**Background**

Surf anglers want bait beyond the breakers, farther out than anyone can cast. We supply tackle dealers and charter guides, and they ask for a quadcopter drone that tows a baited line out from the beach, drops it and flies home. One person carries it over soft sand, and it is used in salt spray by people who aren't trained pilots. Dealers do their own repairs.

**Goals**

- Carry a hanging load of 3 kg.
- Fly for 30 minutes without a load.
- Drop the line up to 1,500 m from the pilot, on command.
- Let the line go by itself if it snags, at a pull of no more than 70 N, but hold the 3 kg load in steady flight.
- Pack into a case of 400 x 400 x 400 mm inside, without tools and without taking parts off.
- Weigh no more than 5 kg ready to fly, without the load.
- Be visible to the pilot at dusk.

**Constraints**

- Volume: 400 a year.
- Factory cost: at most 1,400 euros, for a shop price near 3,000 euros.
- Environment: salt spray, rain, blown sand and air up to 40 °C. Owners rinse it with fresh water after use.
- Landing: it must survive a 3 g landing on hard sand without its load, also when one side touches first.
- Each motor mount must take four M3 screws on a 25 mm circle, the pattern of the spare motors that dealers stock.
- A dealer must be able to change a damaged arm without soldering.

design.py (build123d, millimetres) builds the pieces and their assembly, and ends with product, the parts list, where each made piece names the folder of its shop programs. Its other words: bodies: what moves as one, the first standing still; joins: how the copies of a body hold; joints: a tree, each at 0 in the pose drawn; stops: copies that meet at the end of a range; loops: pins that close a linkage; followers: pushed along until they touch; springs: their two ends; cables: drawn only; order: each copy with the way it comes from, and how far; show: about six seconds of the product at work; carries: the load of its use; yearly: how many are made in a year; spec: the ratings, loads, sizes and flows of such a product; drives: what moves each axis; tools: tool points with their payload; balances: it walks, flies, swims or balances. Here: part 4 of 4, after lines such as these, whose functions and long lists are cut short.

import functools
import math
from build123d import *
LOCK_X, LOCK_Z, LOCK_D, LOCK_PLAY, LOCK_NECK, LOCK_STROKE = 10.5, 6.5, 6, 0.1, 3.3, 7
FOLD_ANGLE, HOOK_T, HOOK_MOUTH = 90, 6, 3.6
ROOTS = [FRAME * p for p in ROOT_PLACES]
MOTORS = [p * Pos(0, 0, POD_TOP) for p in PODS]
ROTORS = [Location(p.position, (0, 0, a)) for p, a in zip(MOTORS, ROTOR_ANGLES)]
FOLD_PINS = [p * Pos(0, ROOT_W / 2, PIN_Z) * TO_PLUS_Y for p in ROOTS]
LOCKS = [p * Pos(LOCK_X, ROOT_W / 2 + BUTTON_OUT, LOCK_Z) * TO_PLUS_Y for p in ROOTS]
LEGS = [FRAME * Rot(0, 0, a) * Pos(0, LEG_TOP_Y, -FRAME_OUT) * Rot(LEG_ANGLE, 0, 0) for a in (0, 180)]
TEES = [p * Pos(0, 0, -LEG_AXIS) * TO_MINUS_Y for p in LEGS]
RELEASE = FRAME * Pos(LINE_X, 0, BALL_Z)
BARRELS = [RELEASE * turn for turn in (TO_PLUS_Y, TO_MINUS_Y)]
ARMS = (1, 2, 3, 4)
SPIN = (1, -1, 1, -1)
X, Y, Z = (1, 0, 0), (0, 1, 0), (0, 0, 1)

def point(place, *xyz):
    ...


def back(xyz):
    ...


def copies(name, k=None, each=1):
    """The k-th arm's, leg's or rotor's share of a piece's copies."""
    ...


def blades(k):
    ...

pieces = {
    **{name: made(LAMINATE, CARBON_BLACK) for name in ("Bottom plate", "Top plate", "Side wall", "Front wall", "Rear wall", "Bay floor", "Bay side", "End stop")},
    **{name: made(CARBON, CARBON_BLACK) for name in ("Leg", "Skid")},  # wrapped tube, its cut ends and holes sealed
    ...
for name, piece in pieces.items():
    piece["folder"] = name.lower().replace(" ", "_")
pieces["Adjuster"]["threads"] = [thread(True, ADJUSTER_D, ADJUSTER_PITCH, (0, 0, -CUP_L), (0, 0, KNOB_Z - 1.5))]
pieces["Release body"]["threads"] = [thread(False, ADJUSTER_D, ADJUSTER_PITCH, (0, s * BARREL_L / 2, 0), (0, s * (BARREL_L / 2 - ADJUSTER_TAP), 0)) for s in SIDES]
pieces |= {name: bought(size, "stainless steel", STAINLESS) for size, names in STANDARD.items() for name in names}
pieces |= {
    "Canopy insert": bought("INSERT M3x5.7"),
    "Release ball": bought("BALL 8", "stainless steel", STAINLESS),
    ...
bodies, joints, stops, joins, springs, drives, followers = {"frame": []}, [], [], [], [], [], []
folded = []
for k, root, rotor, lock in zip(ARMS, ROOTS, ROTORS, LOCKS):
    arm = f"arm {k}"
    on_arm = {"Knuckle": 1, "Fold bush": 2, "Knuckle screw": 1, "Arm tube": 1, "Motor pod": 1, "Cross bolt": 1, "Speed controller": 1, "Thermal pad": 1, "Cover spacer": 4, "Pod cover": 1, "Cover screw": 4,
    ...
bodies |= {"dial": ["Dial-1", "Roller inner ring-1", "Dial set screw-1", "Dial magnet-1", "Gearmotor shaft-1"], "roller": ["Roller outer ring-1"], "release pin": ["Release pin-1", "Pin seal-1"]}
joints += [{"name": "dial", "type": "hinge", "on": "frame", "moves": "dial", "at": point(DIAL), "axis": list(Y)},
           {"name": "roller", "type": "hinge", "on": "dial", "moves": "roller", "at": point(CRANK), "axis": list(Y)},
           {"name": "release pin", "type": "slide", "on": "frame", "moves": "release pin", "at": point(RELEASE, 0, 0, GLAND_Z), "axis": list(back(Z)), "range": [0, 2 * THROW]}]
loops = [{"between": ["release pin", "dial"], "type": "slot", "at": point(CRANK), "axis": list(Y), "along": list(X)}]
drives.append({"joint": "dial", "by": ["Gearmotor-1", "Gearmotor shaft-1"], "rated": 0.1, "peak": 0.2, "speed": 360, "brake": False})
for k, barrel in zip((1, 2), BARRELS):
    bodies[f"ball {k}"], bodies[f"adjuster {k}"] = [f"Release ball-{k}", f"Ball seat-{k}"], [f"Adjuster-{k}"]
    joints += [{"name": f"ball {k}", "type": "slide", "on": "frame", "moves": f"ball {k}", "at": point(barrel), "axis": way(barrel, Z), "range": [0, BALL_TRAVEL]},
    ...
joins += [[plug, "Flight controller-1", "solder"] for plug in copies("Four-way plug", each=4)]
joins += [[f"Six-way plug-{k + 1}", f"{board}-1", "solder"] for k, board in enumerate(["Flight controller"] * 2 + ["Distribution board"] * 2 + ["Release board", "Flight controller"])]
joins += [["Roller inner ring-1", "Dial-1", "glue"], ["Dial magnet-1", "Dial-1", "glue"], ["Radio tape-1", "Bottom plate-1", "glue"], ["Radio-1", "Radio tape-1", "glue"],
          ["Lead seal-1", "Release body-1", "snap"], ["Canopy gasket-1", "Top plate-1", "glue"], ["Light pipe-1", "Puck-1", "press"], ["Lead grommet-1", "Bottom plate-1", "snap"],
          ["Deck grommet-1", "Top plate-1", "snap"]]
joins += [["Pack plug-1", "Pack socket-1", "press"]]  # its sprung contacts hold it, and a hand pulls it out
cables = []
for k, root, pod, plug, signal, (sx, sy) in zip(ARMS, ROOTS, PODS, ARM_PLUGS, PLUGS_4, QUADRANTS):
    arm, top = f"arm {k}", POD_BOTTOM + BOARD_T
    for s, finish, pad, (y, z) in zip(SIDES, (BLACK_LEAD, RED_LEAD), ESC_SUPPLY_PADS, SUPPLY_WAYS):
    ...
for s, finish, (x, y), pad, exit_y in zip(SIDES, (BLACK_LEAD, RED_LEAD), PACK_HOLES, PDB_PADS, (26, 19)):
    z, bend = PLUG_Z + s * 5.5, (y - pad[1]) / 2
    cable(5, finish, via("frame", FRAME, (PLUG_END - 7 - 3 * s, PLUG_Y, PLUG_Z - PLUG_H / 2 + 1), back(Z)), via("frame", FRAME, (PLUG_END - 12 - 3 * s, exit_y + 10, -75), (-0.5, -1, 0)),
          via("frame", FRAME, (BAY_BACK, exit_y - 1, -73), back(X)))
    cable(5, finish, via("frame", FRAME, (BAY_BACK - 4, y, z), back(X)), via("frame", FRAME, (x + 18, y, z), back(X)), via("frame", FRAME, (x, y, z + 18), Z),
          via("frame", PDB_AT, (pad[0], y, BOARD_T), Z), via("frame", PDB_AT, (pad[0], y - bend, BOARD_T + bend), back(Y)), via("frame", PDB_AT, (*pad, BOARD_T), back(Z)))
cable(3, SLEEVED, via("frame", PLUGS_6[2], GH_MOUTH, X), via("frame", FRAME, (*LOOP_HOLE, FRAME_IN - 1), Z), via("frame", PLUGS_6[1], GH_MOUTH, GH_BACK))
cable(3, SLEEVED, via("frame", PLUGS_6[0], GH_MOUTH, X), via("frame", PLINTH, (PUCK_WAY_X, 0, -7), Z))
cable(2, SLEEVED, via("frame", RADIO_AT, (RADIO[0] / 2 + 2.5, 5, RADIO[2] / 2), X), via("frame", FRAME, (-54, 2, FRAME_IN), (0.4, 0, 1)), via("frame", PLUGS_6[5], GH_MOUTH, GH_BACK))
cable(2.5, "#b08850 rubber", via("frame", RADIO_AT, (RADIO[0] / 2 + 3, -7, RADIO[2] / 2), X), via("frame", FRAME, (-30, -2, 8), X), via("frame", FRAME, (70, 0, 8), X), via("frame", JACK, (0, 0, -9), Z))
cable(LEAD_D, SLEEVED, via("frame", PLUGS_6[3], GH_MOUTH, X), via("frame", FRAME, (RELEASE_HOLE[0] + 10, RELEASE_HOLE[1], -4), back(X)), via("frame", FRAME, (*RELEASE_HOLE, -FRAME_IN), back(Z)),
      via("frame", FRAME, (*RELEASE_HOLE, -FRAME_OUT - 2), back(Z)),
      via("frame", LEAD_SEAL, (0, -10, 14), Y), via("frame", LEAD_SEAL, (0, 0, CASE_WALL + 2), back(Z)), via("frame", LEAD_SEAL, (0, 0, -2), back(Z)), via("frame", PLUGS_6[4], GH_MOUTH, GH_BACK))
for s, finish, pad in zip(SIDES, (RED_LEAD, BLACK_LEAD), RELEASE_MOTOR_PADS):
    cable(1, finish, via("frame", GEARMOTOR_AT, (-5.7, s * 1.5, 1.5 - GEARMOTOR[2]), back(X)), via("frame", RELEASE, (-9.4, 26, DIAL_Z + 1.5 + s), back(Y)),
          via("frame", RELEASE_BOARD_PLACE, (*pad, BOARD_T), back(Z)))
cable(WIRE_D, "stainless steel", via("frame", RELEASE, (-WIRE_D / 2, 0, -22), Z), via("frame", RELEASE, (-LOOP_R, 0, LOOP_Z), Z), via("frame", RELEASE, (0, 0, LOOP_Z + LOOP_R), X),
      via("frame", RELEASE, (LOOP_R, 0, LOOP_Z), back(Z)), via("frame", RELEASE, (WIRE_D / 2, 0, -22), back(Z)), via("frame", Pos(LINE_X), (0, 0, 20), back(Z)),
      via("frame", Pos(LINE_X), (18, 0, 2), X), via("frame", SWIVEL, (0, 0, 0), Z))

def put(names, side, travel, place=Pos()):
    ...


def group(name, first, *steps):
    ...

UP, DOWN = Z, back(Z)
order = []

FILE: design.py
for k, root, rotor, pin, lock in zip(ARMS, ROOTS, ROTORS, FOLD_PINS, LOCKS):
    def own(name, each=1):
        return copies(name, k, each)

    bearings = list(zip(own("Bearing outer ring", 2), own("Bearing inner ring", 2)))
    order += [
        group(f"bell {k}", own("Bell"), put(own("Flux ring"), DOWN, 10), put(own("Rotor magnets"), DOWN, 20), put(own("Motor shaft"), UP, 35)),
        group(f"motor {k}", own("Motor base"), put(list(bearings[1]), DOWN, 25), put(own("Bearing spacer"), DOWN, 20), put(own("Shaft spacer"), DOWN, 20), put(list(bearings[0]), DOWN, 10),
              put(own("Stator core") + own("Stator winding"), UP, 20), put(f"@bell {k}", UP, 30), put(own("Shaft shim"), DOWN, 6), put(own("Shaft clip"), back(X), 10, rotor)),
        group(f"lamp {k}", own("Lens"), put(own("Lamp board"), back(X), 5, root)),
        group(f"knuckle {k}", own("Knuckle"), put(own("Fold bush", 2)[0], Y, 12, root), put(own("Fold bush", 2)[1], back(Y), 12, root), put(own("Knuckle bush"), X, 35, root)),
        group(f"tube {k}", own("Arm tube"), put(own("Bolt sleeve"), UP, 22)),
        group(f"arm {k}", own("Motor pod"), put(f"@tube {k}", back(X), 25, root), put(own("Cross bolt"), DOWN, 30), put(f"@knuckle {k}", back(X), 35, root), put(own("Arm dowel"), Y, 25, root),
              put(own("Knuckle screw"), Y, 20, root), put(own("Pod seal"), X, 8, root), put(f"@motor {k}", UP, 15), put(own("Motor screw", 4), DOWN, 25), put(own("Motor seal"), DOWN, 22),
              put(f"@lamp {k}", DOWN, 20), put(own("Speed controller"), DOWN, 12), put(own("Thermal pad"), DOWN, 10), put(own("Cover spacer", 4), DOWN, 10), put(own("Pod cover"), DOWN, 10),
              put(own("Cover screw", 4), DOWN, 15), put(own("Root block"), UP, 35), put(own("Fold pin"), Z, 45, pin),
              put(own("Fold clip"), back(X), 12, pin), put(own("Lock spring"), Z, 12, lock), put(own("Lock pin"), Z, 55, lock), put(own("Lock clip"), back(X), 15, lock)),
        group(f"propeller {k}", own("Hub"), put(own("Pivot pin", 2), DOWN, 15), put(own("Blade washer", 4)[0::2], UP, 12), put(blades(k), UP, 15), put(own("Blade washer", 4)[1::2], UP, 5),
              put(own("Wave washer", 2), UP, 5), put(own("Hub strap"), UP, 5), put(own("Pivot washer", 2), UP, 5), put(own("Pivot screw", 2), UP, 10)),
    ]
for k, leg_at, tee in zip((1, 2), LEGS, TEES):
    halves, sleeves = copies("Tee half", k, 2), copies("Skid sleeve", k, 2)
    order.append(group(f"leg {k}", halves[1], put(f"Skid-{k}", Z, 15, tee), put(f"Leg-{k}", Z, 20, tee), put(halves[0], Z, 15, tee), put(copies("Tee screw", k, 2), Z, 15, tee),
                       put(copies("Tee nut", k, 2), DOWN, 10, tee), put(f"Leg bolt-{k}", Z, 28, tee), put(f"Leg nut-{k}", DOWN, 10, tee),
                       put(sleeves[0], X, 60, tee), put(sleeves[1], back(X), 60, tee)))
order += [
    group("release board", "Release board-1", put("Six-way plug-5", UP, 8)),
    group("dial", "Dial-1", put(["Roller inner ring-1", "Roller outer ring-1"], back(Y), 12), put("Dial magnet-1", back(X), 5)),
    group("release pin", "Release pin-1", put("Pin seal-1", DOWN, 8)),
    group("dial drive", ["Gearmotor-1", "Gearmotor shaft-1"], put("Bulkhead-1", back(Y), 12), put(copies("Gearmotor screw", each=2), back(Y), 12),
          put("@dial", back(Y), 8), put("Dial set screw-1", UP, 8), put("@release pin", back(Y), 12), put("Dial steady-1", back(Y), 6)),
    group("release", "Release body-1", put("@dial drive", UP, 25), put("@release board", UP, 20), put(copies("Release board screw", each=2), UP, 22), put("Lead seal-1", Y, 8),
          *[put(f"{name}-{k}", Z, 40, barrel) for name in ("Release ball", "Ball seat", "Trip spring", "Adjuster") for k, barrel in zip((1, 2), BARRELS)],
          put("Release gasket-1", UP, 10), put("Release lid-1", UP, 10), put(copies("Lid screw", each=4), DOWN, 30), put(copies("Lid nut", each=4), UP, 8),
          put("Release mount-1", UP, 10), put(copies("Neck screw", each=4), UP, 15),
          put("Bay floor-1", UP, 10), put(copies("Mount screw", each=4), UP, 12), put(copies("Pack runner", each=2), UP, 6)),
    group("distribution board", "Distribution board-1", put(copies("Arm plug", each=4) + ["Six-way plug-3", "Six-way plug-4"], UP, 8)),
    group("flight controller", "Flight controller-1", put(copies("Four-way plug", each=4) + copies("Six-way plug", each=2) + ["Six-way plug-6"], UP, 8)),
    group("top deck", "Top plate-1", put("Deck grommet-1", UP, 8), put(copies("Damper", each=4), UP, 12), put(copies("Damper washer", each=4), DOWN, 5),
          put(copies("Lower damper screw", each=4), DOWN, 10), put("@flight controller", UP, 8), put(copies("Upper damper screw", each=4), UP, 10)),
    group("rear wall", "Rear wall-1", put("Antenna jack-1", back(X), 12), put("Jack nut-1", X, 12)),
    group("end stop", "End stop-1", put("Pack socket-1", X, 10), put(copies("Pack socket screw", each=2), back(X), 12)),
    group("canopy", "Canopy-1", put(copies("Canopy insert", each=4), DOWN, 10), put("Satellite receiver-1", UP, 12), put("Puck-1", UP, 15), put(copies("Puck screw", each=3), DOWN, 50),
          put("Light pipe-1", back(Y), 6)),
    {"put": ["Bottom plate-1"]},
    put(copies("Power grommet", each=2) + ["Lead grommet-1"], UP, 8), put(copies("Leg socket", each=2), DOWN, 10), put(copies("Socket screw", each=8), UP, 12),
    put(copies("Bay post", each=4), DOWN, 10), put(copies("Upper post screw", each=4), UP, 12),
    put(copies("Board screw", each=4), DOWN, 80), put(copies("Board spacer", each=4), UP, 15), put("@distribution board", UP, 15), put(copies("Board nut", each=4), UP, 12),
    put("Radio tape-1", UP, 10), put("Radio-1", UP, 15),
    *[put(f"@arm {k}", UP, 40) for k in ARMS], put(copies("Lower root screw", each=16), DOWN, 15),
    put(copies("Side wall", each=2) + ["Front wall-1"], UP, 35), put("@rear wall", UP, 35), put(copies("Frame spacer", each=8), UP, 35),
    put("@top deck", UP, 20), put(copies("Upper root screw", each=16), UP, 15), put(copies("Through screw", each=8)[4:], DOWN, 45), put(copies("Frame nut", each=4), UP, 12),
    put(copies("Bay side", each=2), DOWN, 75), put("@end stop", DOWN, 75), put("@release", DOWN, 15), put(copies("Lower post screw", each=4), DOWN, 15),
    *[step for k, leg_at in zip((1, 2), LEGS) for step in (put(f"@leg {k}", DOWN, 40, leg_at), put(f"Leg dowel-{k}", Y, 22, leg_at), put(f"Leg screw-{k}", Y, 15, leg_at))],
    put("Canopy gasket-1", UP, 25), put("@canopy", UP, 30), put(copies("Through screw", each=4), DOWN, 45),
    put(copies("Rain disc", each=4), UP, 10), *[put(f"@propeller {k}", UP, 15) for k in ARMS], put(copies("Hub screw", each=8), UP, 25),
    put("Antenna-1", X, 12), put("Battery pack-1", back(X), 185), {"put": ["Pack strap-1"], "in_place": "threaded"}, put("Pack plug-1", X, 12), put("Snap swivel-1", X, 20),
]


def rotors_at(turns):
    return {f"rotor {k}": 360 * turns * s + pose[f"rotor {k}"] for k, s, pose in zip(ARMS, SPIN, folded)}


product = {
    "name": "Folding surf-fishing quadcopter",
    "yearly": 400,
    "pieces": pieces,
    "bodies": bodies,
    "joins": joins,
    "joints": joints,
    "stops": stops,
    "loops": loops,
    "followers": followers,
    "springs": springs,
    "drives": drives,
    "tools": [{"on": "Release body-1", "at": point(RELEASE), "payload_kg": 3}],
    "balances": True,
    "cables": cables,
    "order": order,
    "carries": [{"on": ["Release body-1"], "newtons": 35}],
    "show": [
        {"light": True, "seconds": 0.3},
        {"move": rotors_at(3), "seconds": 1.3, "steady": True},
        {"move": {**rotors_at(7), "dial": 360}, "seconds": 1.7, "steady": True},
        {"move": {name: value for pose in folded for name, value in pose.items() if "blade" in name} | {f"lock {k}": LOCK_STROKE for k in ARMS}, "seconds": 1.2},
        {"move": {f"fold {k}": FOLD_ANGLE for k in ARMS}, "seconds": 1.3},
        {"move": {f"lock {k}": 0 for k in ARMS}, "seconds": 0.3},
    ],
    "spec": {"grams": 3800, "volts": 22.2, "watts": 450, "run_hours": 0.5, "mates": [["Motor base-1", "PCD 25"]],
             "loads": [{"on": "Motor pod-1", "newtons": 37, "way": list(Z), "at": point(MOTORS[0])}, {"on": "Release body-1", "newtons": 50, "way": list(DOWN), "at": point(RELEASE)}]},
}
